**Kick-off: mobile advertising display robot**

Our customer hires out advertising in shopping malls and exhibition halls. It runs its own fleet and pays for its own repairs. It wants a self-driving indoor cabinet that carries an upright advertising display among visitors and hands out samples from a locked space. We plan 120 a year.

**Use**
- Picture at least 400 x 800 mm, upright. A person standing beside it must be able to respond by hand.
- 20 kg of goods, locked away. Whatever closes that space must take 100 N at its edge when open.
- 1 m/s, 7.5 hours on a charge at a mean 190 W. The fleet standard is 25.6 V.
- Ramps to 1:12, where it must also hold with the power off. Sills to 12 mm, crossed at a roll.
- It passes an 800 mm doorway and fits a lift car 1,400 mm deep. Height up to 1,500 mm.
- Empty mass 80 kg, since two people push it onto a van's tail lift.
- It stands a 10 degree tilt in any direction, loaded.

**Surroundings**
- Public areas with children, dust, wet floors and spilt drinks. It also reverses among people. Emergency stop to ISO 13850.
- The customer's docks have two sprung contacts, one above the other, 32 mm apart and centred 200 mm above the floor. They reach out 100 mm and give 28.4 V at 12 A.

**Upkeep and cost**
- One technician with hand tools changes a drive wheel or the battery on site within 30 minutes.
- Build cost at most 9,000 euros, with little spent on tooling.

**Making**
We assemble, wire and test in our own hall. Regular suppliers cast, mould, machine, forge, form plastics, print, cut and bend sheet, weld, coat and build circuit boards. Catalogue parts are welcome.

# The design

**What the floor and the public ask**

Adding up the parts gives about 91.5 kg empty, so I size for 111.5 kg loaded (1,094 N). A 1:12 ramp pulls with 1,094 x 0.083 = 91 N. The hardest case is a sudden stop: the cabinet is tall, and its goods may have slid forward.

**Staying upright in a hard stop**

1. *Two driven wheels in front, two casters behind.* The robot turns by the difference in wheel speed. Without springs, four wheels on an uneven floor would leave a drive wheel light, so the drive wheels are sprung.
2. *Battery over the casters.* The loaded centre of mass is then an estimated 178 mm behind the axle and 514 up. With the goods at the front, the casters lift at about 325 N of braking. A battery where the electronics tray lies would be 488 mm further forward and take off 137 x 488 / 514 = 130 N. That leaves 195 N, barely above the 188 N of the parking brakes.
3. *Braking limited to 7 N m a wheel.* That is 14 / 0.085 = 165 N, or 1.5 m/s², and 0.34 m from 1 m/s on the level. Two 40 mm rollers ahead of the axle, 19 mm above the floor, catch the nose within about 8 degrees.

**Driving without filling the base**

4. *Hub motors, 170 mm over the tyre.* Two gearmotors some 170 mm long would fill the 364 mm between the shaft ends, where the 320 mm electronics tray lies.
   - On the ramp each wheel needs 91 x 0.085 / 2 = 3.9 N m plus about 1 for rolling. It has 7 rated and 15 peak.
   - A spring-applied brake of 8 N m in each hub gives 16 / 0.085 = 188 N against 91 N, with no power.
5. *Each motor slides on two 12 mm ground rods.* It can rise 15 mm and drop 10.
   - Two springs of 14.6 N/mm, squeezed by 11, press with 321 N a wheel. A rubber buffer joins in after 5 mm and adds 60 x 10 = 600 N at full rise.
   - At full rise the springs give 759 N and the buffer 600. The tyre's middle is 51.5 mm outside the rods and the bushes are 75 apart, so each bush then carries 1,360 x 51.5 / 75 / 2 = 467 N, or 2.3 MPa.
   - At full rise 1,360 N acts 34.5 mm outside the bracket. The shaft, bored 9 and 14 across its flats, sees about 140 MPa there.
6. *Motor bracket milled from 6061.* A casting would need a pattern, and its slot and bores would still be machined. A steel cap clamps the shaft from below, so the wheel comes out downward. Its screws get only 4 N m, because the shaft is hollow.

**Carrying display and goods on one frame**

7. *Sixteen steel tubes, 25 x 25 x 1.5, welded.* The frame weighs about 9 kg. Load-bearing panels would be lighter, but the 512 mm wide door opening cuts the rear one, and a dented panel could not simply be replaced. Welded 6061 would lose much of its strength at the joints.
8. *Display in front, goods behind.* The window is 468 x 920 mm. The glass stands on two ledges and six clips back it, so it doesn't hang on adhesive. A 4.3 inch touch screen sits in a head above it, about 1,307 mm up.
9. *Two shelves, and a rear door on torque hinges.* A slotted stay ends the swing at 110 degrees. With 100 N at the door's edge it pulls with 100 x 507 / 108 = 469 N. Beside its slot, 25 mm² of steel carries that at 19 MPa, against a yield of 235.

**Skin for 120 a year**

10. *Laser-cut, bent 5052 sheet, mostly 1.5 and 2 mm.* Thermoformed covers would look softer, but four tools at an assumed 8,000 euros each add 267 euros to every robot in the first year. The cost aim rules them out. Steel panels would weigh nearly three times as much.
11. *Printed PA12 for sensor recesses and fan cowls, printed PETG for the head.* These shapes don't bend from sheet, and there are too few for moulds.
12. *The bottom plate is 3 mm steel.* It is the datum of the chassis and takes tapped holes.

**Seeing people and stopping**

13. *One lidar behind a dark band in the nose, one under the chassis.* The lower one watches the rear and the flanks behind the drive wheels. A foam safety edge wraps the tail. The edge has 8 + 45 = 53 mm. From 0.3 m/s a stop on the level would take 8 to switch, 9 to react and 30 to brake, but down a 1:12 ramp only 165 - 91 = 74 N is left to slow it, and braking alone would take 68. That makes 85, too far. The driver in the model still allows 0.3 and must be limited to 0.2 m/s in reverse everywhere, which takes 8 + 6 + 30 = 44 mm down the ramp and 8 + 6 + 13 = 27 on the level.
14. *A safety relay separate from the computer.* The stop button, edge, lidar fields and a watchdog open it. The driver brakes first, then the contactor and brake supply drop.
15. *Dock contacts above the edge.* The pads lie 65 mm behind its face, within the docks' 100.

**Leads and spills**

16. Each motor's leads leave its hollow shaft and rise in an arch that takes up the spring travel. Power and data climb the partition through two lined deck slots. The roof's leads end in three plugs in a duct, so the roof can be taken off.
17. The hatch over the electronics stands on blind standoffs and squeezes a 6 mm gasket to 4. Two drains carry spills through the base.

**Making**
- Sheet parts: laser cut, bent or rolled, powder coated where seen. Clinch nuts give threads in thin sheet.
- Frame: sawn tube, welded in a fixture, drilled after welding, coated, then fitted with rivet nuts.
- Motor brackets and spring covers milled; seats, rings and rollers turned; posts sawn from hexagon bar.
- Bought: motors with brakes, casters, battery, driver, computers, displays, glass, sensors, safety parts, hinges, latch and fasteners.

**Assembly**
1. Build the suspensions on the bottom plate. The bracket sets the pitch of the rods before their foot screws are driven.
2. Fit wheels, casters, rollers, guards and lidars.
3. Add posts, bulkheads, deck and drains; lower the electronics tray through the hatch.
4. Fit the light strip and fascia, then bolt down the upright frame.
5. Fit partition, shelves, duct, display, rear wall, door and hatch lid.
6. Add sides, roof and the glazed front frame.
7. Bolt in the battery and close the base.

For service, fourteen screws free hood and tail and four more the battery, which lifts out by its grips.

**Against the brief**
- Picture: met, 468 x 920 mm. Response by hand: met, by the touch screen.
- Goods, 20 kg: met in layout, 100 N a shelf; shelves to be load tested.
- Open door, 100 N: the stay itself holds by calculation; its screws, the door's skin and the hinges are to be tested.
- Speed: met; the motors reach 150 rpm, or 1.3 m/s.
- Fleet voltage: met, by a 25.6 V pack.
- Running time: 25.6 x 60 / 190 = 8.1 hours from a new pack. 7.5 hours uses 93 percent of it, so an ageing pack will fall short once it holds less than 190 x 7.5 / 25.6 = 56 Ah. This stays open: either the pack grows, which adds mass, or the customer agrees to replace it that early at its own expense, which is still to be settled. To be tested.
- Ramp, driving and holding: met by calculation.
- Sills, 12 mm: to be tested at a roll, backwards at no more than 0.2 m/s. From rest, with 405 N on each wheel, both together would need 405 x 0.0435 = 17.6 N m each, over their peak.
- Doorway, lift, height: met as drawn, at 657 wide, 1,195 long and 1,363 high; width and length to be checked again with the wider stance and the added edge.
- Mass, 80 kg: missed, at an estimated 91.5 kg. The long steel-floored base and the battery cost the most. An aluminium bottom plate, with clinch nuts for its tapped holes, must replace the steel one; whether it is stiff enough under the guide rods, what else has to go, and what losing weight so low does to tipping, is to be worked out.
- Tilt, 10 degrees: it doesn't tip by calculation, at about 16 forward and 24 sideways before the springs give; to be tested. Its wheels must be chocked, since such a slope pulls with 190 N against the brakes' 188.
- Dust and spills: filters, gasket and drains fitted; to be tested.
- Wet floors: not shown. Full braking needs a grip of 165 / 810 = 0.2 at the drive wheels, and about 0.25 in reverse, when braking lightens them; if the wet tyres lack it in a test, the speed limits both ways must come down.
- ISO 13850: button and relay chosen for it; to be assessed.
- Dock: contacts met, 32 mm apart and centred 200 up; reach met, 65 of 100 mm; current met, 12 A through parts rated for 15 or more; the last stretch of the approach, inside the lower lidar's rear field, is to be tested.
- Repair in 30 minutes: to be tested.
- Cost: not costed; the parts and our hours must be priced against the 9,000 euros before release. Sheet without press tools, printed small parts and catalogue drives serve it.

Weak spots I don't accept: a sideways push at the roof of about a fifth of the weight tips it. Wheels and casters must stand wider apart, within the 800 mm doorway; how far is to be worked out, and it adds mass. Nose and flanks have no bumper and rely on the lidar fields, which leave a gap beside each drive wheel, and the casters cast narrow shadows in the lower one. A safety edge must run round nose and flanks too, low enough to meet a foot before a wheel does. It must clear ramps and the sonars in the nose and, behind the drive wheels, the lower lidar's scan 41 mm above the floor; the speed it can stop from is to be worked out.

Still missing from the model that follows, and holding up its release: the wider stance, the added edge, the lighter base and the 0.2 m/s limit in reverse.

design.py (build123d, millimetres) builds the pieces and their assembly, and ends with product, the parts list, where each made piece names the folder of its shop programs. Its other words: bodies: what moves as one, the first standing still; joins: how the copies of a body hold; joints: a tree, each at 0 in the pose drawn; stops: copies that meet at the end of a range; loops: pins that close a linkage; rolls: how it runs on the floor; springs: their two ends; cables: drawn only; order: each copy with the way it comes from, and how far; show: about six seconds of the product at work; along: threaded on before the wire is fixed; carries: the load of its use; yearly: how many are made in a year; spec: the ratings, loads, sizes and flows of such a product; drives: what moves each axis; tools: tool points with their payload. Part 1 of 4:

FILE: design.py
"""Mobile advertising display robot: x across, y from the display to the tail, z up from the floor."""
import math
from functools import cache

from build123d import *


# ---------------------------------------------------------------- stock
COVER_T, COVER_R = 1.5, 2  # white covers: thickness, inner bend radius
PANEL_T, PANEL_R = 1.5, 2  # aluminium body panels
SHEET_T, SHEET_R = 2, 2  # aluminium frame, bulkheads and brackets
PLATE_T, PLATE_R = 3, 4  # bottom plate and deck
LIP_T, LIP_R = 4, 5  # light shelf
TUBE, TUBE_WALL, TUBE_R = 25, 1.5, 3  # upright frame
CLEAR = {3: 3.4, 4: 4.5, 5: 5.5, 6: 6.6}  # clearance holes
FLOAT, SEAM = 5.5, 1.5  # holes for M4, and gaps, where panels meet the welded frame
CLINCH = {4: (5.4, 7.9, 2), 5: (6.4, 8.7, 2), 6: (8.7, 11, 4)}  # self-clinching nuts: shank, body, height
RIVET_D, RIVET_RIM, RIVET_HEAD = 6, 7, 1  # M4 rivet nuts: hole, rim of the flush ones, head of the flat ones
KEY_HOLE = 12  # lets a screw into a tube, to bear on its far wall
PANEL_HOLE, PANEL_KEY = 22.5, (3.4, 24.3)  # IEC 60947-5-1 hole for 22 mm controls, and its key recess
PANEL_FLATS = 20.3  # double-D hole for M22 barrels with 20 across their flats
PILOT = 2.3  # for 2.9 tapping screws

# ---------------------------------------------------------------- white base
BASE_X, BASE_Z, BASE_TOP = 290, 60, 363.5  # half width, lower edge, ledge
BASE_FRONT, STEP_Y, STEP_Z = 119, 762, 300
TAIL_Y, SIDE_END = 1040, 930  # rear face of the tail, and the side covers' end
TAIL_LAP, TAIL_ARM, TAIL_TOP_Y = 30, 30, 880
ARCH_R, SKIRT_Z = 95, 52  # wheel arch, and the lower edge behind it
HOOD_END, HOOD_TOP, HOOD_R = 895, 425, 30
COVER_IN = BASE_X - COVER_T
FLANGE = 26  # screw flanges of bulkheads and covers
SIDE_PORT_Y, SIDE_PORT_Z, SIDE_PORT_D = 287, 252, 34
SADDLE_Y, SADDLE_Z, SADDLE_H = (353, 402), 261, 10.5
FILTER_X, FILTER_Z, FILTER_W, FILTER_T, FILTER_HOLE, FILTER_D = 180, 222, 120, 6, 105, 112  # air inlets, to the pattern of 120 mm fans
BUMPER_Z, BUMPER_H, BUMPER_T, BUMPER_SIDE = 103, 50, 80, 40  # safety edge: its depth behind the tail and beside it
BUMPER_LEAD_X, BUMPER_LEAD_Z, BUMPER_SCREW_X, BUMPER_SCREW_Y, BUMPER_SCREW_Z = 235, 118, (70, 210), 965, 88

# ---------------------------------------------------------------- nose
NOSE_Y, NOSE_END, CORNER_R = -8, 118, 42
FASCIA_TOP, LIP_Z, FASCIA_FLANGE = 139, 159, 36
LIP_TOP = LIP_Z + LIP_T
PORT_X, PORT_Z, PORT_D = 195, 104, 48
BAND_T, DIFFUSER_T, LAP = 2, 3, 9
LED_INSET, LED_Z, LED_H = 14, 174, 12

# ---------------------------------------------------------------- front frame and display
FRAME_X, FRAME_Y, FRAME_Z, FRAME_TOP = 284, 108, 195, 1250
SLIT_Y, SLIT_Z = 98, 1052  # vent slit behind the frame's upper end
WINDOW_W, WINDOW_H, WINDOW_R, DISPLAY_Z = 468, 920, 34, 730
NOTCH_X, NOTCH_Z, NOTCH_R = 128, 1209, 28
SLOT_W, SLOT_H, SLOT_Z = 190, 44, 226
OVAL_W, OVAL_H, OVAL_Z, OVAL_TURN = 44, 68, 346, 55
HIGH_OVAL_Z = 1121  # in the left corner only
OVAL_CHAMFER = 5  # keeps the back of a corner bezel off the edge of the glass
FRAME_SCREW_Y, BEAM_Z = 87, (480, 980)
GASKET_T, GASKET_W, GLASS_T = 3, 8, 3
GLASS_W, GLASS_H = 504, 944
GLASS_BACK, GLASS_FOOT = SHEET_T + GASKET_T + GLASS_T, DISPLAY_Z - GLASS_H / 2
LEDGE, LEDGE_L, LEDGE_X, BLOCK_T = 10, 50, 170, 3  # under the glass
CLIP_L, CLIP_PITCH, CLIP_LAP, CLIP_SLOPE, CLIP_KNEE, CLIP_END = 60, 300, 6, 60, 261, 72  # behind the glass
CLIP_PAD_T, CLIP_PAD_FITTED, STUD_Y, STUD_PITCH, STUD_L = 2, 1.7, 61, 36, 10
SEAL_T, SEAL_W = 8, 7  # between glass and LCD
LCD_W, LCD_H, LCD_FRONT, LCD_BACK = 496, 950, 14, 48
VESA_X, VESA_Z, RAIL_T, RAIL_W = 100, 200, 3, 36  # VESA 200 x 400, M6
BEAM_Y = LCD_BACK + RAIL_T
PLAYER_Z = 45  # half pitch of the media player's screws

# ---------------------------------------------------------------- black body
BODY_FRONT, BODY_BACK, BODY_R = 109, 710, 20
POST_OUT = FRAME_X - SHEET_T
POST_X, FRONT_POST_Y, REAR_POST_Y = POST_OUT - TUBE / 2, 180, 695
SIDE_SCREW_Z = (388, 401)
ROOF_Z = FRAME_TOP - SHEET_T
RAIL_TOP = ROOF_Z - PANEL_T
POST_TOP, TOP_RAIL_X, TOP_RAIL_FRONT = RAIL_TOP - TUBE, POST_X - TUBE, 112
ROOF_X, ROOF_SCREW_Y = 261, (140, 410, 680)
PARTITION_Y, WALL_Y = FRONT_POST_Y + TUBE / 2, REAR_POST_Y + TUBE / 2
PARTITION_T = 1
CROSS_Y = (FRONT_POST_Y + TUBE, REAR_POST_Y - TUBE)
SHELF_Z, SHELF_DROP, SHIM_T, WALL_SCREW_Z = (680, 940), 15, 2, (418, 740, 1176)
DOOR_X, DOOR_Z, DOOR_TOP, DOOR_GAP, DOOR_SWING = 253, 437, 1188, 3, 110
DOOR_Y, DOOR_IN = WALL_Y + PANEL_T, REAR_POST_Y - TUBE / 2
THRESHOLD_TOP, THRESHOLD_SLOPE, THRESHOLD_LEG = DOOR_Z - DOOR_GAP, 50, 26  # loading sill
THRESHOLD_SILL_X, THRESHOLD_WALL_X = (-140, 0, 140), (-240, -80, 80, 240)  # its screws
HAT_X, HAT_W, HAT_H, HAT_FOOT, HAT_T = 100, 90, 20, 15, 1  # the door's stiffener
HINGE_X, HINGE_T, HINGE_HOLE, HINGE_Z = -DOOR_X - DOOR_GAP / 2, 5, 15, (540, 1080)
LATCH_X, LATCH_Z, KEEPER_T, KEEPER_HOLE = 218, 810, 3, 20
LATCH_GRIP = DOOR_Y - DOOR_IN + KEEPER_T
KEEPER_Z, DOOR_PAD_T, DOOR_PAD_FITTED = (LATCH_Z, 480, 1140), 3, 2
STAY_W, STAY_PIVOT, STAY_PIN = 22, (HINGE_X + 180, REAR_POST_Y), (-30, CROSS_Y[1])
BUSH_D, BUSH_RIM_D, BUSH_H, STAY_PLAY = 9, 16, 4.5, 0.3
STAY_TOP = DOOR_TOP - PANEL_T
STAY_BOSS_L = POST_TOP - TUBE - STAY_TOP
FAN_X, FAN_Y, FAN_HOLE, FAN_BORE = 188, 148, 71.5, 76  # 80 mm fans
COWL_W, COWL_D, COWL_T, COWL_COLLAR, COWL_H = 84, 88, 2, 6, 16  # over the fans
DUCT_X, DUCT_T, DUCT_SCREW_X, DUCT_TAB = 90, 1, 60, 9  # under the roof, between the headers
STOP_Y, STOP_PITCH = 620, 60  # stop button, between reset button and brake key
ANTENNA_Y, ANTENNA_Z, ANTENNA_H = 110, 1100, 73

# ---------------------------------------------------------------- head
HEAD_X, HEAD_SLOPE, HEAD_NOSE, HEAD_FACE = 55, 35, (-76, 1257), 186
HEAD_BACK, HEAD_BACK_Z, HEAD_LEG = 235, 1309, 159
HEAD_CROOK, HEAD_LEG_Z, HEAD_CHIN = (69, 1324), 1305, (-70, 1238)
HEAD_WALL, NOSE_R, CORE_X, CORE_WALL = 3, 16, 51, 2.5
CAMERA_TOP, CAMERA_FOOT = (-42, 1256), (-10, NOTCH_Z + SEAM)  # the core's sloping front
SCREEN_W, SCREEN_H, SCREEN_ALONG, SCREEN_EAR, SCREEN_BOSS, SCREEN_REBATE = 62, 100, 87, 40, 10.5, 2
HEAD_CABLE_Y = 133
BEACON_X, BEACON_Y, BEACON_D, BEACON_H = 112, 178, 58, 65

# ---------------------------------------------------------------- running gear
TYRE_D, TYRE_W, WHEEL_X, AXLE_Y = 170, 55, 254.5, 280
AXLE_Z = TYRE_D / 2
SHAFT_D, SHAFT_AF, SHAFT_END = 16, 14, 182
FLOOR_Z, FLOOR_X = 63, 285  # underside and half width of the bottom plate
FLOOR_TOP = FLOOR_Z + PLATE_T
DECK_Z = 364
DECK_TOP = DECK_Z + PLATE_T
DROP, RISE = 10, 15  # suspension; the buffer bears over the last 10 of the rise
ROD_D, ROD_X, ROD_PITCH, ROD_L, ROD_AF, ROD_FLAT = 12, 203, 100, 175, 10, 6
SEAT_D, SEAT_H, SEAT_FLOOR, WASHER_T = 28, 11, 4, 4
SPIGOT_HOLE, SPIGOT_PLAY, SPIGOT_H = 10, 0.2, 2.5  # locates a seat in the bottom plate
SLEEVE_D, SLEEVE_L, SLEEVE_GRIP, SLEEVE_PLAY, SLEEVE_RIM, SLEEVE_RIM_D = 14, 17, 0.04, 0.1, 1, 20
BRACKET_W, BRACKET_L, BRACKET_H, BRACKET_R, BOSS_L = 34, 128, 90, 8, 54
LIGHTENING_D, LIGHTENING_Z = 56, 48
BRACKET_Z = FLOOR_TOP + SEAT_H + WASHER_T + DROP + SLEEVE_RIM
BRACKET_TOP = BRACKET_Z + BRACKET_H
CAP_T, CAP_HOLE, CAP_NIP = 8, (7, 17), 0.5
CAP_TOP = AXLE_Z - SHAFT_AF / 2
RING_D, RING_T, RING_BORE, RING_SPIGOT, RING_H = 24, 4, 12.4, 15, 8
SPRING_D, SPRING_WIRE, SPRING_COILS, SPRING_FITTED, SPRING_FREE = 22, 3, 8, 52, 63
SPRING_Z = BRACKET_TOP + SLEEVE_RIM + RING_T
BUFFER_D, BUFFER_H, BUFFER_STUD = 30, 50, 18
COVER_W, COVER_L, COVER_H, COVER_RECESS, COVER_PLAY = 30, 132, 12, 2, 0.3
POST_SEAT_D, POST_SEAT_H = 20, 3
COVER_Z = SPRING_Z + SPRING_FITTED - COVER_RECESS
BUFFER_GAP = COVER_Z - BUFFER_H - BRACKET_TOP
COVER_POST_Z = COVER_Z + COVER_H - POST_SEAT_H
SPACER_AF, SPACER_X, END_THREAD = 16, 195, 16  # posts under the sills
CASTER_D, CASTER_X, CASTER_Y, CASTER_TRAIL, CASTER_H, CASTER_HOLE = 75, 220, 945, 30, 100, 46  # under the tail
RISER_Y, PLATE_END_X, PLATE_END_H = 794, 215, 57  # step and rear flange of the bottom plate
KERB_Y, KERB_H, TRAY_HOLE_R = (412, 752), 25, 25  # its side flanges, and the corners of its opening
ROLLER_D, ROLLER_W, ROLLER_X, ROLLER_Y, ROLLER_Z, PIN_D, PIN_PLAY = 40, 24, 170, 140, 39, 10, 0.15  # anti-tip rollers; they touch at 8 degrees
GUARD_X, GUARD_W, GUARD_Y, GUARD_TOP, GUARD_SLOT, GUARD_SPARE = 253, 62, 100, 195, 24, 5  # wheel guards
FORK_X, ROLLER_HOLE = ROLLER_W / 2 + 0.5 + SHEET_T, 28

# ---------------------------------------------------------------- electrics
BATTERY_W, BATTERY_L, BATTERY_H, BATTERY_Y = 340, 190, 175, 925  # over the casters, where it keeps the tail down in a hard stop
BATTERY_HOLE, BATTERY_FOOT, BATTERY_PLUG, BATTERY_PLUG_H = (181, 60), 3, (55, -80), 24
CHARGE_PLUG, BATTERY_PLUG_W, CHARGE_PLUG_W = (-BATTERY_PLUG[0], BATTERY_PLUG[1]), 40, 22
BATTERY_Z = CASTER_H + PLATE_T
TRAY_X, TRAY_Y, TRAY_L, TRAY_LIP, TRAY_LAP = 160, 437, 372, 12, (14, 21)
TRAY_TOP = FLOOR_TOP + SHEET_T
HATCH_X, HATCH_L, HATCH_R, LID_LAP = TRAY_X + 3, TRAY_L + 12, 10, 20
LID_POST_D, LID_POST_L, LID_POST_THREAD, LID_GASKET_T = 7.1, 7, 5.5, 6  # the lid's standoffs leave 4 for its gasket
LID_Z = DECK_Z + LID_POST_L
DRAIN_X, DRAIN_Y, DRAIN_D, DRAIN_HOLE, DRAIN_L = 255, 635, 12, 12.5, 310
BOARD_T, BOARD_W, BOARD_L, BOARD_HOLE, STANDOFF_H = 1.6, 120, 90, 5, 10
BOARD_Z = FLOOR_TOP + STANDOFF_H
BASE_BOARD, POWER_BOARD = (-80, 435), (80, 547)
BASE_PLUGS = {**{f"J{k + 1}": (-42.5 + 17 * k, -34) for k in range(6)}, **{f"J{k + 7}": (-44 + 14.5 * k, 35) for k in range(7)}, "J15": (53, -16), "J16": (53, 4),
              "J17": (53, 19)}
POWER_PLUGS = {"J1": (-40, -33), **{f"J{k + 2}": (-40 + 20 * k, 35) for k in range(5)}}
DRIVER, COMPUTER, CONTACTOR, RELAY = (0, 328), (-75, 545), (40, 435), (115, 435)
STABILISER, BRAKE_RELEASE = (118, 335), (-118, 335)
FUSE_BLOCK, COMBINER = (110, 692), (-110, 692)
LIDAR_Y, LIDAR_Z, LIDAR_W, LIDAR_HOLE, LIDAR_SOCKET, FLOOR_LIDAR_Y = 45, 96, 60, 22, 18, 680
SKID_W, SKID_Y, SKID_Z, SKID_FOOT, SKID_HOLE = 44, FLOOR_LIDAR_Y - LIDAR_W / 2 - 2, 31, 28, (13, 19)  # in front of the floor lidar
DOOR_LEAD, DOOR_LEAD_HOLE = (232, 700), 10
DOOR_SWITCH_X, DOOR_SWITCH_GAP = 195, 12
SPEAKER_X, SPEAKER_Y, SPEAKER_HOLE = 235, 470, 54
CONTROL_X, CONTROL_Z, DOCK_Z, DOCK_HOLE, DOCK_PAD_Y = 110, 368, 200, (98, 55), 16
COUPLER_Y, COUPLER_PITCH, COUPLER_Z, COUPLER_FOOT = 310, 40, 1222, 22  # in the roof duct, for the leads of the roof
LANES = {"screen": 57, "head": 62, "stop": 68, "beacon": 73, "right fan": 77, "left fan": 81, "key": 85}  # from the duct's middle
TIE_H, TIE_Z, ROOF_TIE_Y, DECK_TIE_Y = 4.5, (500, 760, 1020), (440, 510), 320  # a tied lead's middle over the sheet, and the rows of ties
TALL_LEADS = {"stop": 76, "beacon": 112, "right fan": 136, "left fan": 148, "key": 172, "head": -82}  # x on the partition
LOW_LEADS = {"player": 88, "LCD": 124, "right speaker": 160, "left speaker": -160, "net": -116}

SIDES = (1, -1)  # right, left
UP, DOWN, FRONT, BACK = (0, 0, 1), (0, 0, -1), (0, -1, 0), (0, 1, 0)


# ================================================================ places
def at(x, y, z, axis=UP):
    """A place whose z runs along axis."""
    return Plane((x, y, z), x_dir=(0, 1, 0) if axis[0] else (1, 0, 0), z_dir=axis).location


def across(s):
    return (s, 0, 0)


def grid(dx, dy):
    return [(sx * dx, sy * dy) for sx in SIDES for sy in SIDES]


FASTENERS = {}


def fit(name, places):
    """Adds copies of a fastener to the parts list: {copy: place}."""
    known = FASTENERS.setdefault(name, [])
    known += places
    return {f"{name}-{len(known) - len(places) + k + 1}": p for k, p in enumerate(places)}


def nuts(screws, m, grip, kind="Clinch nut"):
    """The nuts of these screws, beyond what they grip."""
    return fit(f"{kind} M{m}", [p * Pos(0, 0, -grip) * Rot(180, 0, 0) for p in screws.values()])


def rivet_nuts(screws, grip, kind="Rivet nut"):
    """Set in a tube's wall, under what these screws grip."""
    return fit(f"{kind} M4", [p * Pos(0, 0, -grip) for p in screws.values()])


def from_door(angle):
    """From the stay's pivot on the door, so far open, to the pin on the frame."""
    axis = Vector(HINGE_X, DOOR_Y + HINGE_T)
    return Vector(STAY_PIN) - axis - (Vector(STAY_PIVOT) - axis).rotate(Axis.Z, angle)


CARRIERS = [Pos(s * ROD_X, AXLE_Y, 0) * Rot(0, 0, 90 - 90 * s) for s in SIDES]
RODS = [c * Pos(0, s * ROD_PITCH / 2, 0) for c in CARRIERS for s in SIDES]
SLEEVES = [r * end for r in RODS for end in (at(0, 0, BRACKET_Z, DOWN), at(0, 0, BRACKET_TOP))]
WHEELS = [at(s * WHEEL_X, AXLE_Y, AXLE_Z, across(s)) for s in SIDES]
GUARDS = [Pos(s * GUARD_X, AXLE_Y, 0) * Rot(0, 0, 90 - 90 * s) for s in SIDES]
CASTERS = [Pos(s * CASTER_X, CASTER_Y, 0) for s in SIDES]
ROLLERS = [at(s * ROLLER_X, ROLLER_Y, ROLLER_Z, across(s)) for s in SIDES]
SPACERS = [(s * SPACER_X, y) for y in CROSS_Y for s in SIDES]
FRONT_PORTS = [at(s * PORT_X, NOSE_Y, PORT_Z, FRONT) for s in SIDES]
SIDE_PORTS = [at(s * BASE_X, SIDE_PORT_Y, SIDE_PORT_Z, across(s)) for s in SIDES]
SADDLES = [at(s * COVER_IN, y, SADDLE_Z, across(-s)) for s in SIDES for y in SADDLE_Y]
OVALS = [Pos(s * (FRAME_X - CORNER_R), CORNER_R, z) * Rot(0, 0, s * OVAL_TURN) * Rot(90, 0, 0) for s, z in ((1, OVAL_Z), (-1, OVAL_Z), (-1, HIGH_OVAL_Z))]
CLIPS = [Pos(0, 0, DISPLAY_Z + k * CLIP_PITCH) * Rot(0, 90 - 90 * s, 0) for s in SIDES for k in (-1, 0, 1)]
CLIP_HOLES = [at(POST_OUT, STUD_Y, s * STUD_PITCH / 2, across(-1)) for s in SIDES]
CAMERA_SLOT = at(0, 0, SLOT_Z, FRONT)
SCREEN = Pos(0, *HEAD_NOSE) * Rot(HEAD_SLOPE, 0, 0) * Pos(0, SCREEN_ALONG, 0)
CAMERA_TILT = math.degrees(math.atan2(CAMERA_FOOT[0] - CAMERA_TOP[0], CAMERA_TOP[1] - CAMERA_FOOT[1]))
HEAD_CAMERA = Pos(0, *CAMERA_TOP) * Rot(90 + CAMERA_TILT, 0, 0) * Pos(0, -23, 0)
HINGES = [Pos(HINGE_X, DOOR_Y + HINGE_T, z) for z in HINGE_Z]
LATCH = at(LATCH_X, DOOR_Y, LATCH_Z, BACK)
STAY = Plane((*STAY_PIVOT, STAY_TOP - STAY_PLAY / 2 - SHEET_T), x_dir=from_door(0), z_dir=UP).location
STAY_BUSHES = [at(*spot, STAY_TOP - BUSH_H) for spot in (STAY_PIVOT, STAY_PIN)]
FANS = [Pos(s * FAN_X, FAN_Y, ROOF_Z) for s in SIDES]
SPEAKERS = [Pos(s * SPEAKER_X, SPEAKER_Y, FLOOR_TOP) for s in SIDES]
BEACON = Pos(BEACON_X, BEACON_Y, FRAME_TOP)
RESET_BUTTON, STOP_BUTTON, BRAKE_KEY = ROOF_CONTROLS = [Pos(k * STOP_PITCH, STOP_Y, FRAME_TOP) for k in (1, 0, -1)]
COUPLERS = {lead: at(s * SHEET_T / 2, COUPLER_Y + k * COUPLER_PITCH, COUPLER_Z, across(s)) for lead, k, s in (("screen", -1, -1), ("head", 0, -1), ("roof", 1, 1))}
DRAINS = [Pos(s * DRAIN_X, DRAIN_Y, DECK_TOP) for s in SIDES]
DOOR_SWITCH, DOOR_MAGNET = (at(DOOR_SWITCH_X, WALL_Y, DOOR_Z - s * DOOR_SWITCH_GAP, FRONT) for s in SIDES)
ISOLATOR, CHARGE_SOCKET = (at(s * CONTROL_X, HOOD_END, CONTROL_Z, BACK) for s in SIDES)
DOCK, BUMPER_LEAD = at(0, TAIL_Y, DOCK_Z, BACK), at(BUMPER_LEAD_X, TAIL_Y, BUMPER_LEAD_Z, BACK)
FILTERS = [at(s * FILTER_X, TAIL_Y, FILTER_Z, BACK) for s in SIDES]
LIDARS = [Pos(0, LIDAR_Y, LIDAR_Z), at(0, FLOOR_LIDAR_Y, LIDAR_Z - SHEET_T, DOWN)]
BATTERY = Pos(0, BATTERY_Y, BATTERY_Z)
PLAYER = at(0, BEAM_Y, DISPLAY_Z, BACK) * Rot(0, 0, 180)
PARTITION_TIES = [at(x, PARTITION_Y, z, FRONT) for leads, rows in ((TALL_LEADS, TIE_Z), (LOW_LEADS, TIE_Z[:1])) for x in leads.values() for z in rows]
ties = {"Partition-1": fit("Cable tie", PARTITION_TIES), "Deck-1": fit("Cable tie", [at(s * SPEAKER_X, DECK_TIE_Y, DECK_Z, DOWN) for s in SIDES]),
        "Roof-1": fit("Cable tie", [at(-LANES["stop"], y, ROOF_Z, DOWN) for y in ROOF_TIE_Y])}

# running gear; these screws, the buffers' studs and the screws of chassis and stay are set in medium thread locker
# The shaft screws are tightened crosswise to 4 N m only, as their cap bridges a hollow shaft; each cover post goes onto its buffer's stud with 4 N m too.
rod_foot_screws = fit("Washer screw M6x20", [r * at(0, 0, FLOOR_Z, DOWN) for r in RODS])
rod_top_screws = fit("Cap screw M6x16", [r * at(0, 0, COVER_Z + COVER_H) for r in RODS])
shaft_screws = fit("Cap screw M6x20", [c * at(x, y, CAP_TOP - CAP_T, DOWN) for c in CARRIERS for x, y in grid(*CAP_HOLE)])
caster_screws = fit("Cap screw M6x12", [c * at(x, y, CASTER_H - 3, DOWN) for c in CASTERS for x, y in grid(CASTER_HOLE / 2, CASTER_HOLE / 2)])
caster_nuts = nuts(caster_screws, 6, 3 + PLATE_T)
roller_screws = fit("Button screw M4x6", [at(s * ROLLER_X, ROLLER_Y + k * ROLLER_HOLE, FLOOR_Z - SHEET_T, DOWN) for s in SIDES for k in SIDES])
axle_screws = fit("Button screw M5x40", [r * Pos(0, 0, FORK_X) for r in ROLLERS])
axle_nuts = nuts(axle_screws, 5, 2 * FORK_X, "Lock nut")
guard_screws = fit("Button screw M4x6", [at(s * GUARD_X, AXLE_Y + k * (GUARD_Y + 13), FLOOR_TOP + PANEL_T) for s in SIDES for k in SIDES])
# chassis
spacer_foot_screws = fit("Cap screw M6x16", [at(x, y, FLOOR_Z, DOWN) for x, y in SPACERS])
spacer_top_screws = fit("Cap screw M6x16", [at(x, y, DECK_TOP + TUBE_WALL) for x, y in SPACERS])
deck_screws = fit("Button screw M6x16", [c * at(0, 0, DECK_TOP) for c in CARRIERS])
LID_HOLES = [(i / 3 * (HATCH_X + LID_LAP / 2), TRAY_Y + k / 3 * (HATCH_L + LID_LAP) / 2) for i in (-3, -1, 1, 3) for k in (-3, -1, 1, 3) if 3 in (abs(i), abs(k))]
lid_screws = fit("Button screw M4x6", [at(x, y, LID_Z + SHEET_T) for x, y in LID_HOLES])
lid_posts = fit("Blind standoff M4x7", [at(x, y, DECK_Z) for x, y in LID_HOLES])
BULKHEAD_Y = BASE_FRONT + 2
front_foot_screws = fit("Button screw M5x10", [at(x, BULKHEAD_Y + 15, FLOOR_Z, DOWN) for x in (-220, 0, 220)])
front_foot_nuts = nuts(front_foot_screws, 5, PLATE_T + SHEET_T)
rear_foot_screws = fit("Button screw M5x10", [at(x, STEP_Y + 15, FLOOR_Z, DOWN) for x in (-220, 0, 220)])
rear_foot_nuts = nuts(rear_foot_screws, 5, PLATE_T + SHEET_T)
front_deck_screws = fit("Button screw M5x10", [at(x, BULKHEAD_Y, DECK_TOP - 27, FRONT) for x in (-200, 0, 200)])
front_deck_nuts = nuts(front_deck_screws, 5, PLATE_T + SHEET_T)
rear_deck_screws = fit("Button screw M5x10", [at(x, STEP_Y + SHEET_T, DECK_TOP - 27, BACK) for x in (-200, 0, 200)])
rear_deck_nuts = nuts(rear_deck_screws, 5, PLATE_T + SHEET_T)
# electrics in the base
battery_screws = fit("Cap screw M6x12", [BATTERY * at(x, y, BATTERY_FOOT) for x, y in grid(*BATTERY_HOLE)])
battery_nuts = nuts(battery_screws, 6, BATTERY_FOOT + PLATE_T)
tray_screws = fit("Button screw M4x6", [at(x, TRAY_Y + y, TRAY_TOP) for x, y in grid(135, (TRAY_L - TRAY_LAP[1]) / 2)])
UNIT_HOLES = {"driver": grid(70, 30), "computer": grid(62, 35), "contactor": [(0, 32), (0, -32)], "relay": [(0, 46), (0, -46)],
              "stabiliser": [(0, 32), (0, -32)], "release": [(0, 42), (0, -42)]}
UNITS = (DRIVER, COMPUTER, CONTACTOR, RELAY, STABILISER, BRAKE_RELEASE)
unit_screws = fit("Button screw M4x8", [at(x + u, y + v, TRAY_TOP + 2) for (x, y), pattern in zip(UNITS, UNIT_HOLES.values()) for u, v in pattern])
unit_nuts = nuts(unit_screws, 4, 2 + SHEET_T)
FUSE_HOLES = [(0, s * 58) for s in SIDES]
fuse_screws = fit("Button screw M4x6", [at(x + u, y + v, FLOOR_TOP + 2) for x, y in (FUSE_BLOCK, COMBINER) for u, v in FUSE_HOLES])
BOARD_HOLES = grid(BOARD_W / 2 - BOARD_HOLE, BOARD_L / 2 - BOARD_HOLE)
standoffs = fit("Standoff M3x10", [at(x + u, y + v, FLOOR_TOP) for x, y in (BASE_BOARD, POWER_BOARD) for u, v in BOARD_HOLES])
board_screws = fit("Button screw M3x8", [p * Pos(0, 0, STANDOFF_H + BOARD_T) for p in standoffs.values()])
lidar_screws, floor_lidar_screws = (fit("Button screw M3x8", [p * at(x, y, -SHEET_T, DOWN) for x, y in grid(LIDAR_HOLE, LIDAR_HOLE)]) for p in LIDARS)
lidar_foot_screws, floor_lidar_foot_screws = (fit("Button screw M4x6", [at(u, y + v, FLOOR_TOP + SHEET_T) for u, v in grid(58, 20)]) for y in (LIDAR_Y, FLOOR_LIDAR_Y))
skid_screws = fit("Button screw M4x8", [at(s * SKID_HOLE[0], SKID_Y - SKID_HOLE[1], FLOOR_Z - PLATE_T, DOWN) for s in SIDES])
speaker_screws = fit("Button screw M4x6", [p * at(x, y, 2) for p in SPEAKERS for x, y in grid(SPEAKER_HOLE / 2, SPEAKER_HOLE / 2)])
# covers of the base
front_cover_screws = fit("Button screw M4x8", [at(s * BASE_X, y, z, across(s)) for s in SIDES for y, z in ((138, 329), (138, 224), (143, 84))])
front_cover_nuts = nuts(front_cover_screws, 4, COVER_T + SHEET_T)
rear_cover_screws = fit("Button screw M4x8", [at(s * BASE_X, STEP_Y + 16, z, across(s)) for s in SIDES for z in (283, 82)])
rear_cover_nuts = nuts(rear_cover_screws, 4, COVER_T + SHEET_T)
tail_cover_screws = fit("Button screw M4x8", [at(s * BASE_X, y, z, across(s)) for s in SIDES
                                              for y, z in ((798, 283), (SIDE_END - TAIL_LAP / 2, 283), (SIDE_END - TAIL_LAP / 2, 130))])
tail_cover_nuts = nuts(tail_cover_screws, 4, 2 * COVER_T)
saddle_screws = fit("Button screw M3x6", [p * at(0, 0, -COVER_T, DOWN) for p in SADDLES])
tail_screws = fit("Button screw M4x8", [at(s * x, TAIL_Y, CASTER_H + PLATE_END_H - 9, BACK) for s in SIDES for x in (80, 200)])
filter_screws = fit("Button screw M4x12", [p * at(x, y, FILTER_T) for p in FILTERS for x, y in grid(FILTER_HOLE / 2, FILTER_HOLE / 2)])
filter_nuts = nuts(filter_screws, 4, FILTER_T + COVER_T)
dock_screws = fit("Button screw M5x10", [DOCK * at(x, y, -COVER_T, DOWN) for x, y in grid(DOCK_HOLE[0] / 2, DOCK_HOLE[1] / 2)])
edge_screws = fit("Button screw M4x8", [*(at(s * x, TAIL_Y - COVER_T, BUMPER_SCREW_Z, FRONT) for s in SIDES for x in BUMPER_SCREW_X),
                                        *(at(s * (COVER_IN - COVER_T), BUMPER_SCREW_Y, BUMPER_SCREW_Z, across(-s)) for s in SIDES)])
hood_top_screws = fit("Button screw M4x8", [at(s * 120, STEP_Y + 16, HOOD_TOP) for s in SIDES])
hood_top_nuts = nuts(hood_top_screws, 4, COVER_T + SHEET_T)
hood_foot_screws = fit("Button screw M4x8", [at(s * 180, HOOD_END + 13, STEP_Z + COVER_T) for s in SIDES])
hood_foot_nuts = nuts(hood_foot_screws, 4, 2 * COVER_T)
# nose
fascia_screws = fit("Button screw M4x8", [at(s * x, y, FLOOR_Z, DOWN) for s in SIDES for x, y in ((100, 18), (215, 18), (265, 85))])
fascia_nuts = nuts(fascia_screws, 4, PLATE_T + SHEET_T)
lip_screws = fit("Button screw M5x10", [at(x, BULKHEAD_Y - LIP_T, LIP_Z + 27, FRONT) for x in (-200, 0, 200)])
lip_nuts = nuts(lip_screws, 5, LIP_T + SHEET_T)
LED_TAB_X, LED_TAB_Y = 150, 75
led_screws = fit("Button screw M4x6", [at(x, y, LIP_TOP + PANEL_T) for s in SIDES
                                       for x, y in ((s * LED_TAB_X, LED_INSET + 14), (s * (FRAME_X - LED_INSET - 14), LED_TAB_Y))])
slot_screws = fit("Tapping screw 2.9x9.5", [CAMERA_SLOT * at(s * 103, 0, -16.5, DOWN) for s in SIDES])
oval_screws = fit("Tapping screw 2.9x9.5", [p * at(0, s * 36, 23, DOWN) for p in OVALS for s in SIDES])
SONAR_DEPTH = 11
front_sonar_nuts = fit("Thin nut M16x1", [p * at(0, 0, -SONAR_DEPTH - 2.5, DOWN) for p in FRONT_PORTS])
side_sonar_nuts = fit("Thin nut M16x1", [p * at(0, 0, -SONAR_DEPTH - 2.5, DOWN) for p in SIDE_PORTS])
# display
frame_screws = fit("Button screw M4x12", [at(s * FRAME_X, FRAME_SCREW_Y, z, across(s)) for s in SIDES for z in BEAM_Z])
frame_nuts = rivet_nuts(frame_screws, SHEET_T, "Flat rivet nut")
clip_studs = fit("Weld stud M4x10", [clip * hole for clip in CLIPS for hole in CLIP_HOLES])
clip_nuts = fit("Flange nut M4", [p * Pos(0, 0, SHEET_T) for p in clip_studs.values()])
vesa_screws = fit("Button screw M6x12", [at(x, BEAM_Y, DISPLAY_Z + z, BACK) for x, z in grid(VESA_X, VESA_Z)])
beam_screws = fit("Cap screw M6x12", [at(s * VESA_X, BEAM_Y + TUBE_WALL, z, BACK) for s in SIDES for z in BEAM_Z])
beam_nuts = nuts(beam_screws, 6, TUBE_WALL + RAIL_T)
player_screws = fit("Button screw M4x8", [at(x, BEAM_Y + 2, DISPLAY_Z + z, BACK) for x, z in grid(VESA_X, PLAYER_Z)])
player_nuts = nuts(player_screws, 4, 2 + RAIL_T)
# body
side_screws = fit("Button screw M4x10", [at(s * (POST_OUT + PANEL_T), y, z, across(s)) for y in (FRONT_POST_Y, REAR_POST_Y) for s in SIDES for z in SIDE_SCREW_Z])
side_nuts = rivet_nuts(side_screws, PANEL_T)
partition_screws = fit("Button screw M4x8", [at(s * POST_X, PARTITION_Y - TUBE_WALL, z, FRONT) for s in SIDES for z in WALL_SCREW_Z])
partition_nuts = nuts(partition_screws, 4, TUBE_WALL + PARTITION_T)
shelf_front_screws = fit("Button screw M4x8", [at(s * POST_X, PARTITION_Y - TUBE_WALL, z - SHELF_DROP, FRONT) for z in SHELF_Z for s in SIDES])
shelf_front_nuts = nuts(shelf_front_screws, 4, TUBE_WALL + PARTITION_T + PANEL_T)
shelf_rear_screws = fit("Button screw M4x8", [at(s * POST_X, DOOR_IN + TUBE_WALL, z - SHELF_DROP, BACK) for z in SHELF_Z for s in SIDES])
shelf_rear_nuts = nuts(shelf_rear_screws, 4, TUBE_WALL + SHIM_T + PANEL_T)
shims = fit("Shim", [at(s * POST_X, DOOR_IN, z - SHELF_DROP, FRONT) for z in SHELF_Z for s in SIDES])
wall_screws = fit("Button screw M4x10", [at(s * POST_X, DOOR_Y, z, BACK) for s in SIDES for z in WALL_SCREW_Z])
wall_nuts = rivet_nuts(wall_screws, PANEL_T)
threshold_wall_screws = fit("Button screw M4x6", [at(x, DOOR_Y + PANEL_T, WALL_SCREW_Z[0], BACK) for x in THRESHOLD_WALL_X])
threshold_wall_nuts = nuts(threshold_wall_screws, 4, 2 * PANEL_T)
threshold_sill_screws = fit("Button screw M4x10", [at(x, CROSS_Y[1] - TUBE / 2 - PANEL_T, DECK_TOP + TUBE / 2, FRONT) for x in THRESHOLD_SILL_X])
threshold_sill_nuts = rivet_nuts(threshold_sill_screws, PANEL_T)
duct_screws = fit("Button screw M4x10", [at(s * DUCT_SCREW_X, y, POST_TOP - TUBE - DUCT_T, DOWN) for y in CROSS_Y for s in SIDES])
duct_nuts = rivet_nuts(duct_screws, DUCT_T)
keeper_screws = fit("Button screw M4x12", [at(POST_X, DOOR_IN - KEEPER_T, z + s * KEEPER_HOLE, FRONT) for z in KEEPER_Z for s in SIDES])
keeper_nuts = rivet_nuts(keeper_screws, KEEPER_T)
hinge_post_screws = fit("Button screw M4x16", [h * at(-HINGE_HOLE, 0, s * HINGE_HOLE, BACK) for h in HINGES for s in SIDES])
hinge_post_nuts = rivet_nuts(hinge_post_screws, HINGE_T + PANEL_T)
hinge_door_screws = fit("Button screw M4x10", [h * at(HINGE_HOLE, 0, s * HINGE_HOLE, BACK) for h in HINGES for s in SIDES])
hinge_door_nuts = nuts(hinge_door_screws, 4, HINGE_T + PANEL_T)
stay_door_screw = fit("Button screw M5x8", [STAY_BUSHES[0] * at(0, 0, 0, DOWN)])
stay_nut = nuts(stay_door_screw, 5, BUSH_H + PANEL_T)
stay_frame_screw = fit("Button screw M5x10", [STAY_BUSHES[1] * at(0, 0, 0, DOWN)])
roof_screws = fit("Button screw M4x12", [at(s * TOP_RAIL_X, y, FRAME_TOP) for s in SIDES for y in ROOF_SCREW_Y])
roof_nuts = rivet_nuts(roof_screws, SHEET_T + PANEL_T)
fan_screws = fit("Tapping screw 4.8x13", [p * at(x, y, SHEET_T + COWL_T) for p in FANS for x, y in grid(FAN_HOLE / 2, FAN_HOLE / 2)])
beacon_nut = fit("Thin nut M16x1", [BEACON * at(0, 0, -SHEET_T, DOWN)])
roof_control_nuts = fit("Panel nut M22", [p * at(0, 0, -SHEET_T, DOWN) for p in ROOF_CONTROLS])
coupler_nuts = fit("Panel nut M22", [p * at(0, 0, -SHEET_T, DOWN) for p in COUPLERS.values()])
coupler_bracket_screws = fit("Button screw M4x8", [at(COUPLER_FOOT - 9, COUPLER_Y + s * COUPLER_PITCH / 2, FRAME_TOP) for s in SIDES])
coupler_bracket_nuts = nuts(coupler_bracket_screws, 4, 2 * SHEET_T)
control_nuts = fit("Panel nut M22", [ISOLATOR, CHARGE_SOCKET * at(0, 0, -COVER_T, DOWN)])
latch_nut = fit("Panel nut M22", [LATCH * at(0, 0, -PANEL_T, DOWN)])
cam_screw = fit("Button screw M5x10", [LATCH * at(0, 0, -LATCH_GRIP - 3, DOWN)])
# head
hood_inserts = fit("Insert M4x6", [at(s * 47, y, FRAME_TOP, DOWN) for s in SIDES for y in (176, 224)])
core_inserts = fit("Insert M4x6", [at(s * 38, y, FRAME_TOP, DOWN) for s in SIDES for y in (112, 150)])
head_screws = fit("Button screw M4x8", [p * Pos(0, 0, SHEET_T) for p in (hood_inserts | core_inserts).values()])
screen_screws = fit("Tapping screw 2.9x9.5", [SCREEN * at(x, y, -SCREEN_BOSS - 1.5, DOWN) for x, y in grid(SCREEN_EAR, SCREEN_EAR)])
head_camera_screws = fit("Button screw M3x6", [HEAD_CAMERA * at(s * 22.5, 0, -CORE_WALL, DOWN) for s in SIDES])


# ================================================================ features
def block(xs, ys, zs, mode=Mode.ADD):
    """A box between two x, two y and two z."""
    with Locations(tuple(sum(v) / 2 for v in (xs, ys, zs))):
        Box(*(abs(b - a) for a, b in (xs, ys, zs)), mode=mode)


def span(half, middle=0):
    return (middle - half, middle + half)


def pin(d, z0, z1, spots=((0, 0),), mode=Mode.ADD):
    """A cylinder along z at each spot."""
    with Locations(*[(x, y, (z0 + z1) / 2) for x, y in spots]):
        Cylinder(d / 2, abs(z1 - z0), mode=mode)


def holes(places, d, depth=10):
    """A hole at each fastener or place, so deep to both sides."""
    with Locations(*(places.values() if isinstance(places, dict) else places)):
        Hole(d / 2, depth)


def nut_holes(places, m):
    holes(places, CLINCH[m][0], 5)


def outline(plane, points, radii=0):
    """A polygon with rounded corners."""
    with BuildSketch(plane) as sketch:
        with BuildLine():
            FilletPolyline(*points, radius=radii, close=True) if radii else Polyline(*points, close=True)
        make_face()
    return sketch.sketch


def rounded(plane, w, h, r, spots=((0, 0),)):
    with BuildSketch(plane) as sketch:
        with Locations(*spots):
            RectangleRounded(w, h, r)
    return sketch.sketch


def slots(plane, length, width, spots=((0, 0),), turn=0):
    with BuildSketch(plane) as sketch:
        with Locations(*spots):
            SlotOverall(length, width, rotation=turn)
    return sketch.sketch


def hexagon(plane, flats):
    with BuildSketch(plane) as sketch:
        RegularPolygon(flats / 2, 6, major_radius=False)
    return sketch.sketch


def level(z):
    return Plane.XY.offset(z)


def facing(y):
    """Upright and across at y, drawn in x and z; it extrudes toward the front."""
    return Plane.XZ.offset(-y)


def beside(x):
    """Upright and lengthwise at x, drawn in y and z; it extrudes toward the right."""
    return Plane.YZ.offset(x)


def cut_through(sketch, depth=6):
    extrude(sketch, depth, both=True, mode=Mode.SUBTRACT)


def keyed_holes(places):
    """The cut-outs of 22 mm controls; their key recess keeps them from turning."""
    width, reach = PANEL_KEY[0], PANEL_KEY[1] - PANEL_HOLE / 2
    for place in places:
        with BuildSketch(Plane(place)) as sketch:
            Circle(PANEL_HOLE / 2)
            Rectangle(width, reach, align=(Align.CENTER, Align.MIN))
        cut_through(sketch.sketch)


def double_d_hole(place):
    with BuildSketch(Plane(place)) as sketch:
        Circle(PANEL_HOLE / 2)
        Rectangle(PANEL_FLATS, 2 * PANEL_HOLE, mode=Mode.INTERSECT)
    cut_through(sketch.sketch)


def turned(points, radii=0):
    """Revolves a half section (radius, z) about z."""
    revolve(outline(Plane.XZ, points, radii), Axis.Z)


def folded(plane, points, t, r):
    """Section of a sheet whose one face runs through points; the metal lies to their left, and r is the inner radius."""
    points = [Vector(p) for p in points]
    ways = [(b - a).normalized() for a, b in zip(points, points[1:])]
    lefts = [Vector(-w.Y, w.X) for w in ways]
    other = [p + (a + b) * t / (1 + a.dot(b)) for p, a, b in zip(points, [lefts[0], *lefts], [*lefts, lefts[-1]])]
    outer = [a.cross(b).Z > 0 for a, b in zip(ways, ways[1:])]
    radii = r if isinstance(r, list) else [r] * len(outer)
    with BuildSketch(plane) as sketch:
        with BuildLine():
            FilletPolyline(*points, radius=[r + t * o for r, o in zip(radii, outer)])
            FilletPolyline(*other, radius=[r + t * (not o) for r, o in zip(radii, outer)])
            Line(points[0], other[0])
            Line(points[-1], other[-1])
        make_face()
    return sketch.sketch


def flange(a, b, out, up, height, t, r, relief=0):
    """Bends a flange on the outer corner line a to b: out leads from the sheet to that corner, up along the flange."""
    a, b, out, up = map(Vector, (a, b, out, up))
    way, root = (b - a).normalized(), -r - t
    plane = Plane(a, x_dir=out, z_dir=out.cross(up))
    if relief:
        notch = outline(Plane(a - way * relief, x_dir=out, z_dir=plane.z_dir), [(root - t / 2, -1), (20, -1), (20, t + 1), (root - t / 2, t + 1)])
        extrude(notch, (b - a).length + 2 * relief, dir=way, mode=Mode.SUBTRACT)
    extrude(folded(plane, [(root - t, 0), (0, 0), (0, height)], t, r), (b - a).length, dir=way)


def wrap(z, half, front, back, t, r):
    """Plan of a strip that runs across the front and round both corners; r is the outer radius."""
    return folded(level(z), [(-half, back), (-half, front), (half, front), (half, back)], t, r - t)


def mirrored(part):
    with BuildPart() as other:
        add(part)
        mirror(about=Plane.YZ, mode=Mode.REPLACE)
    return other.part


# ================================================================ chassis
FLOOR_TAPS = tray_screws | fuse_screws | lidar_foot_screws | floor_lidar_foot_screws | skid_screws | speaker_screws | roller_screws | guard_screws | tail_screws


def make_bottom_plate():
    """Steel datum of the chassis; its rear steps up over the casters, and its sides are flanged. Tray, lidar, speakers and wheel guards fill its openings."""
    front, rear, nose_x = NOSE_Y + 16, TAIL_Y - COVER_T, BASE_X - 12
    with BuildPart() as p:
        profile = [(front, FLOOR_Z), (RISER_Y + PLATE_T, FLOOR_Z), (RISER_Y + PLATE_T, CASTER_H), (rear - 3, CASTER_H)]
        extrude(folded(beside(0), profile, PLATE_T, PLATE_R), FLOOR_X, both=True)
        plan = level(FLOOR_Z + PLATE_T / 2)
        for s in SIDES:
            cut_through(rounded(plan, 40, 2 * NOSE_END, 3, [(s * (nose_x + 20), 0)]))
        fillet(p.edges().filter_by(Axis.Z).group_by(Axis.Y)[0], CORNER_R - 14)
        fillet(p.edges().filter_by(Axis.Z).group_by(Axis.Y)[-1], CORNER_R - 4)
        flange((-PLATE_END_X, rear, CASTER_H), (PLATE_END_X, rear, CASTER_H), BACK, UP, PLATE_END_H, PLATE_T, PLATE_R, relief=4)
        for s in SIDES:
            flange(*[(s * FLOOR_X, y, FLOOR_Z) for y in KERB_Y], across(s), UP, KERB_H, PLATE_T, PLATE_R, relief=4)
            well = [(300, -92), (223, -92), (223, -30), (183, -30), (183, 30), (223, 30), (223, 92), (300, 92)]
            cut_through(outline(plan, [(s * x, AXLE_Y + y) for x, y in well], 3))
            cut_through(slots(plan, 40, 4, [(s * SPEAKER_X, SPEAKER_Y + 8 * k) for k in range(-2, 3)]))
            holes([at(s * ROD_X, AXLE_Y - ROD_PITCH / 2, FLOOR_Z)], SPIGOT_HOLE)  # a hole and a slot set each wheel's toe
            cut_through(slots(plan, SPIGOT_HOLE + 1, SPIGOT_HOLE, [(s * ROD_X, AXLE_Y + ROD_PITCH / 2)], 90))
        cut_through(rounded(plan, 2 * (TRAY_X - TRAY_LAP[0]), TRAY_L - 2 * TRAY_LAP[1], TRAY_HOLE_R, [(0, TRAY_Y)]))
        cut_through(rounded(plan, LIDAR_W + 2, LIDAR_W + 2, 7, [(0, FLOOR_LIDAR_Y)]))
        holes(DRAINS, DRAIN_HOLE, DRAIN_L)
        holes(spacer_foot_screws, CLEAR[6])
        holes(front_foot_screws | rear_foot_screws, CLEAR[5])
        holes(fascia_screws, CLEAR[4])
        nut_holes(caster_nuts | battery_nuts, 6)
        holes(FLOOR_TAPS, 4, 7)
    return p.part


DECK_SLOT_X, DECK_SLOT_Y, DECK_SLOT = 130, 166, (140, 38)


def make_deck():
    """Closes the base and is the floor of the cargo space; what is spilt there leaves by two drains beside the hatch."""
    front, bend = BULKHEAD_Y + SHEET_T, PLATE_R + PLATE_T
    with BuildPart() as p:
        block(span(POST_OUT - 0.5), (front + bend, STEP_Y - bend), (DECK_Z, DECK_TOP))
        for y, out in ((front, FRONT), (STEP_Y, BACK)):
            flange((-268, y, DECK_TOP), (268, y, DECK_TOP), out, DOWN, 40, PLATE_T, PLATE_R)
        cut_through(slots(level(DECK_Z), *DECK_SLOT, [(s * DECK_SLOT_X, DECK_SLOT_Y) for s in SIDES]))
        cut_through(rounded(level(DECK_Z), 2 * HATCH_X, HATCH_L, HATCH_R, [(0, TRAY_Y)]))
        holes([at(*DOOR_LEAD, DECK_Z)], DOOR_LEAD_HOLE)
        holes(spacer_top_screws | deck_screws, CLEAR[6])
        nut_holes(front_deck_nuts | rear_deck_nuts, 5)
        holes(lid_posts, LID_POST_D)
        holes(DRAINS, DRAIN_HOLE)
    return p.part


def lid_outline():
    return rounded(level(LID_Z), 2 * (HATCH_X + LID_LAP), HATCH_L + 2 * LID_LAP, HATCH_R, [(0, TRAY_Y)])


def make_hatch_lid():
    """Over the plugs and the electronics tray; it stands above the cargo floor, on blind standoffs that let nothing through."""
    with BuildPart() as p:
        extrude(lid_outline(), SHEET_T)
        holes(lid_screws, CLEAR[4])
    return p.part

def make_hatch_gasket():
    """Self-adhesive closed-cell EPDM sponge under the lid's rim."""
    with BuildPart() as p:
        extrude(lid_outline(), -LID_GASKET_T)
        cut_through(rounded(level(LID_Z), 2 * HATCH_X, HATCH_L, HATCH_R, [(0, TRAY_Y)]), LID_GASKET_T)
        holes(lid_posts, LID_POST_D + 0.9)
    return p.part


def bulkhead_flanges(y, top, width):
    """Foot and side flanges of a bulkhead whose front face is at y."""
    flange((-250, y, FLOOR_TOP), (250, y, FLOOR_TOP), DOWN, BACK, FLANGE, SHEET_T, SHEET_R)
    for s in SIDES:
        flange((s * COVER_IN, y, FLOOR_TOP + 6), (s * COVER_IN, y, top), across(s), BACK, width, SHEET_T, SHEET_R)


def make_front_bulkhead():
    bend, top = SHEET_T + SHEET_R, DECK_Z - 4
    with BuildPart() as p:
        block(span(COVER_IN - bend), (BULKHEAD_Y, BULKHEAD_Y + SHEET_T), (FLOOR_TOP + bend, top))
        bulkhead_flanges(BULKHEAD_Y, top - 2, 34)
        cut_through(rounded(facing(BULKHEAD_Y), 380, 100, 20, [(0, 265)]))
        cut_through(slots(facing(BULKHEAD_Y), 450, 44, [(0, 112)]))
        nut_holes(front_cover_nuts, 4)
        nut_holes(front_foot_nuts | lip_nuts, 5)
        holes(front_deck_screws, CLEAR[5])
    return p.part


def hood_outline(y, z, half=COVER_IN):
    """What fills the rear hood at y, from z up."""
    top = HOOD_TOP - COVER_T
    return outline(facing(y), [(-half, z), (half, z), (half, top), (-half, top)], [0, 0, HOOD_R - COVER_T, HOOD_R - COVER_T])


def make_rear_bulkhead():
    """Rises above the deck as the grey front of the rear hood."""
    bend, top = SHEET_T + SHEET_R, HOOD_TOP - COVER_T
    with BuildPart() as p:
        block(span(COVER_IN - bend), (STEP_Y, STEP_Y + SHEET_T), (FLOOR_TOP + bend, STEP_Z))
        extrude(hood_outline(STEP_Y + SHEET_T, STEP_Z), SHEET_T, dir=FRONT)
        bulkhead_flanges(STEP_Y, STEP_Z - 4, FLANGE)
        flange((-160, STEP_Y, top), (160, STEP_Y, top), UP, BACK, FLANGE, SHEET_T, SHEET_R, relief=2)
        cut_through(rounded(facing(STEP_Y), 380, 170, 20, [(0, 240)]))
        nut_holes(rear_cover_nuts | hood_top_nuts, 4)
        nut_holes(rear_foot_nuts, 5)
        holes(rear_deck_screws, CLEAR[5])
    return p.part


SPACER_L, COVER_POST_L = DECK_Z - FLOOR_TOP, DECK_Z - COVER_POST_Z


def tapped_ends(length):
    """M6 in both ends of a bar that stands on z = 0."""
    for z, way in ((0, 1), (length, -1)):
        revolve(outline(Plane.XZ, [(0, z), (3, z), (3, z + way * END_THREAD), (2.5, z + way * END_THREAD), (2.5, z + way * (END_THREAD + 4)),
                                   (0, z + way * (END_THREAD + 5.5))]), Axis.Z, mode=Mode.SUBTRACT)


def hexagon_post(length):
    with BuildPart() as p:
        extrude(hexagon(Plane.XY, SPACER_AF), length)
        tapped_ends(length)
    return p.part


def make_spacer_post():
    return hexagon_post(SPACER_L)


def make_cover_post():
    return hexagon_post(COVER_POST_L)


# ================================================================ suspension
EDGE = 0.5  # lead-in chamfers
SLOT_W_SHAFT = SHAFT_D + 0.2
BOSS_H = BRACKET_Z - CAP_TOP - CAP_NIP


def make_motor_bracket():
    """z = 0 is the underside of the wings; the slot below takes the flats of the motor's shaft."""
    with BuildPart() as p:
        extrude(rounded(Plane.XY, BRACKET_W, BRACKET_L, BRACKET_R), BRACKET_H)
        block(span(BRACKET_W / 2), span(BOSS_L / 2), (-BOSS_H, 0))
        block(span(BRACKET_W), span(SLOT_W_SHAFT / 2), (-BOSS_H, AXLE_Z + SHAFT_AF / 2 - BRACKET_Z), Mode.SUBTRACT)
        with Locations(*[at(0, s * ROD_PITCH / 2, z, way) for s in SIDES for z, way in ((0, DOWN), (BRACKET_H, UP))]):
            CounterSinkHole(SLEEVE_D / 2, SLEEVE_D / 2 + EDGE, BRACKET_H, 90)
        holes([at(0, 0, LIGHTENING_Z, across(1))], LIGHTENING_D, BRACKET_W)
        pin(6, -BOSS_H, END_THREAD - BOSS_H, grid(*CAP_HOLE), Mode.SUBTRACT)
        pin(5, -BOSS_H, END_THREAD + 4 - BOSS_H, grid(*CAP_HOLE), Mode.SUBTRACT)
    return p.part


def make_shaft_cap():
    """Bears on the shaft's lower flat and stays clear of the bracket, so that its screws clamp the shaft."""
    with BuildPart() as p:
        extrude(rounded(Plane.XY, BRACKET_W, BOSS_L, 3), CAP_T)
        pin(CLEAR[6], 0, CAP_T, grid(*CAP_HOLE), Mode.SUBTRACT)
    return p.part


def make_guide_rod():
    """A length of hardened and ground 12 h6 shafting; a spanner holds it by the flats at its top."""
    with BuildPart() as p:
        pin(ROD_D, 0, ROD_L)
        chamfer(p.edges().filter_by(GeomType.CIRCLE), EDGE)
        for s in SIDES:
            block((s * ROD_AF / 2, s * ROD_D), span(ROD_D), (ROD_L - ROD_FLAT, ROD_L), Mode.SUBTRACT)
        tapped_ends(ROD_L)
    return p.part


ROD_SEAT_D, COVER_SEAT_D, SPIGOT_D = ROD_D + 0.03, ROD_D + COVER_PLAY, SPIGOT_HOLE - SPIGOT_PLAY


def make_rod_seat():
    r, bore, spigot = SEAT_D / 2, ROD_SEAT_D / 2, SPIGOT_D / 2
    with BuildPart() as p:
        turned([(CLEAR[6] / 2, -SPIGOT_H), (spigot - EDGE, -SPIGOT_H), (spigot, EDGE - SPIGOT_H), (spigot, 0), (r, 0), (r, SEAT_H - EDGE), (r - EDGE, SEAT_H),
                (bore + EDGE, SEAT_H), (bore, SEAT_H - EDGE), (bore, SEAT_FLOOR), (CLEAR[6] / 2, SEAT_FLOOR)])
    return p.part


def make_spring_ring():
    with BuildPart() as p:
        turned([(RING_BORE / 2, 0), (RING_D / 2, 0), (RING_D / 2, RING_T), (RING_SPIGOT / 2, RING_T), (RING_SPIGOT / 2, RING_H - EDGE), (RING_SPIGOT / 2 - EDGE, RING_H),
                (RING_BORE / 2, RING_H)])
    return p.part


def make_spring():
    with BuildPart() as p:
        pin(SPRING_D, 0, SPRING_FITTED)
        Hole(SPRING_D / 2 - SPRING_WIRE)
    return p.part


def make_drop_washer():
    """Stretched over the rod; it cushions the end of the wheel's drop."""
    with BuildPart() as p:
        pin(SEAT_D - 2, 0, WASHER_T)
        Hole(ROD_D / 2 - 0.2)
    return p.part


COVER_POCKET = FLOOR_TOP + SEAT_FLOOR + ROD_L - COVER_Z


def make_spring_cover():
    """Takes the tops of both rods and both springs from below; its seats have more play than the bushes, so it is clamped to the rods where they stand."""
    ends = [(0, s * ROD_PITCH / 2) for s in SIDES]
    with BuildPart() as p:
        extrude(rounded(Plane.XY, COVER_W, COVER_L, BRACKET_R), COVER_H)
        pin(SPRING_D + 1, 0, COVER_RECESS, ends, Mode.SUBTRACT)
        pin(COVER_SEAT_D, 0, COVER_POCKET, ends, Mode.SUBTRACT)
        pin(POST_SEAT_D, COVER_H - POST_SEAT_H, COVER_H, mode=Mode.SUBTRACT)
        pin(CLEAR[6], 0, COVER_H, [*ends, (0, 0)], Mode.SUBTRACT)
    return p.part


def make_wheel_guard():
    """With its wall, it keeps fingers and grit from the inside of the base."""
    foot = FLOOR_TOP + PANEL_T
    with BuildPart() as p:
        profile = [(GUARD_Y + 22, foot), (GUARD_Y, foot), (GUARD_Y, GUARD_TOP), (-GUARD_Y, GUARD_TOP), (-GUARD_Y, foot), (-GUARD_Y - 22, foot)]
        extrude(folded(beside(0), profile, PANEL_T, [PANEL_R, TYRE_D / 2 + 5, TYRE_D / 2 + 5, PANEL_R]), GUARD_W / 2, both=True)
        holes([at(0, s * (GUARD_Y + 13), foot) for s in SIDES], CLEAR[4], 5)
    return p.part


def make_guard_wall():
    """Welded into the inner edge of a guard; the motor's shaft rises and falls in its slot, and never meets its end."""
    y, foot, top, r = GUARD_Y - PANEL_T, FLOOR_TOP + 0.5, GUARD_TOP - PANEL_T, TYRE_D / 2 + 5
    with BuildPart() as p:
        extrude(outline(beside(-GUARD_W / 2), [(-y, foot), (y, foot), (y, top), (-y, top)], [0, 0, r, r]), PANEL_T, dir=across(1))
        cut_through(slots(beside(-GUARD_W / 2), 60 + GUARD_SLOT, GUARD_SLOT, [(0, AXLE_Z + RISE + GUARD_SPARE - 30)], 90))
    return p.part


def make_roller_bracket():
    """z = 0 is the face on the bottom plate."""
    drop = FLOOR_Z - ROLLER_Z
    with BuildPart() as p:
        block(span(FORK_X - SHEET_T - SHEET_R), span(ROLLER_HOLE + 8), (-SHEET_T, 0))
        for s in SIDES:
            flange((s * FORK_X, -12, 0), (s * FORK_X, 12, 0), across(s), DOWN, drop + 8, SHEET_T, SHEET_R)
        fillet(p.edges().filter_by(Axis.X).group_by(Axis.Z)[0], 8)
        holes([at(0, s * ROLLER_HOLE, 0) for s in SIDES], CLEAR[4])
        holes([at(0, 0, -drop, across(1))], CLEAR[5], 20)
    return p.part


def make_roller():
    with BuildPart() as p:
        pin(ROLLER_D, -ROLLER_W / 2, ROLLER_W / 2)
        chamfer(p.edges().filter_by(GeomType.CIRCLE), 1)
        Hole(PIN_D / 2)
    return p.part
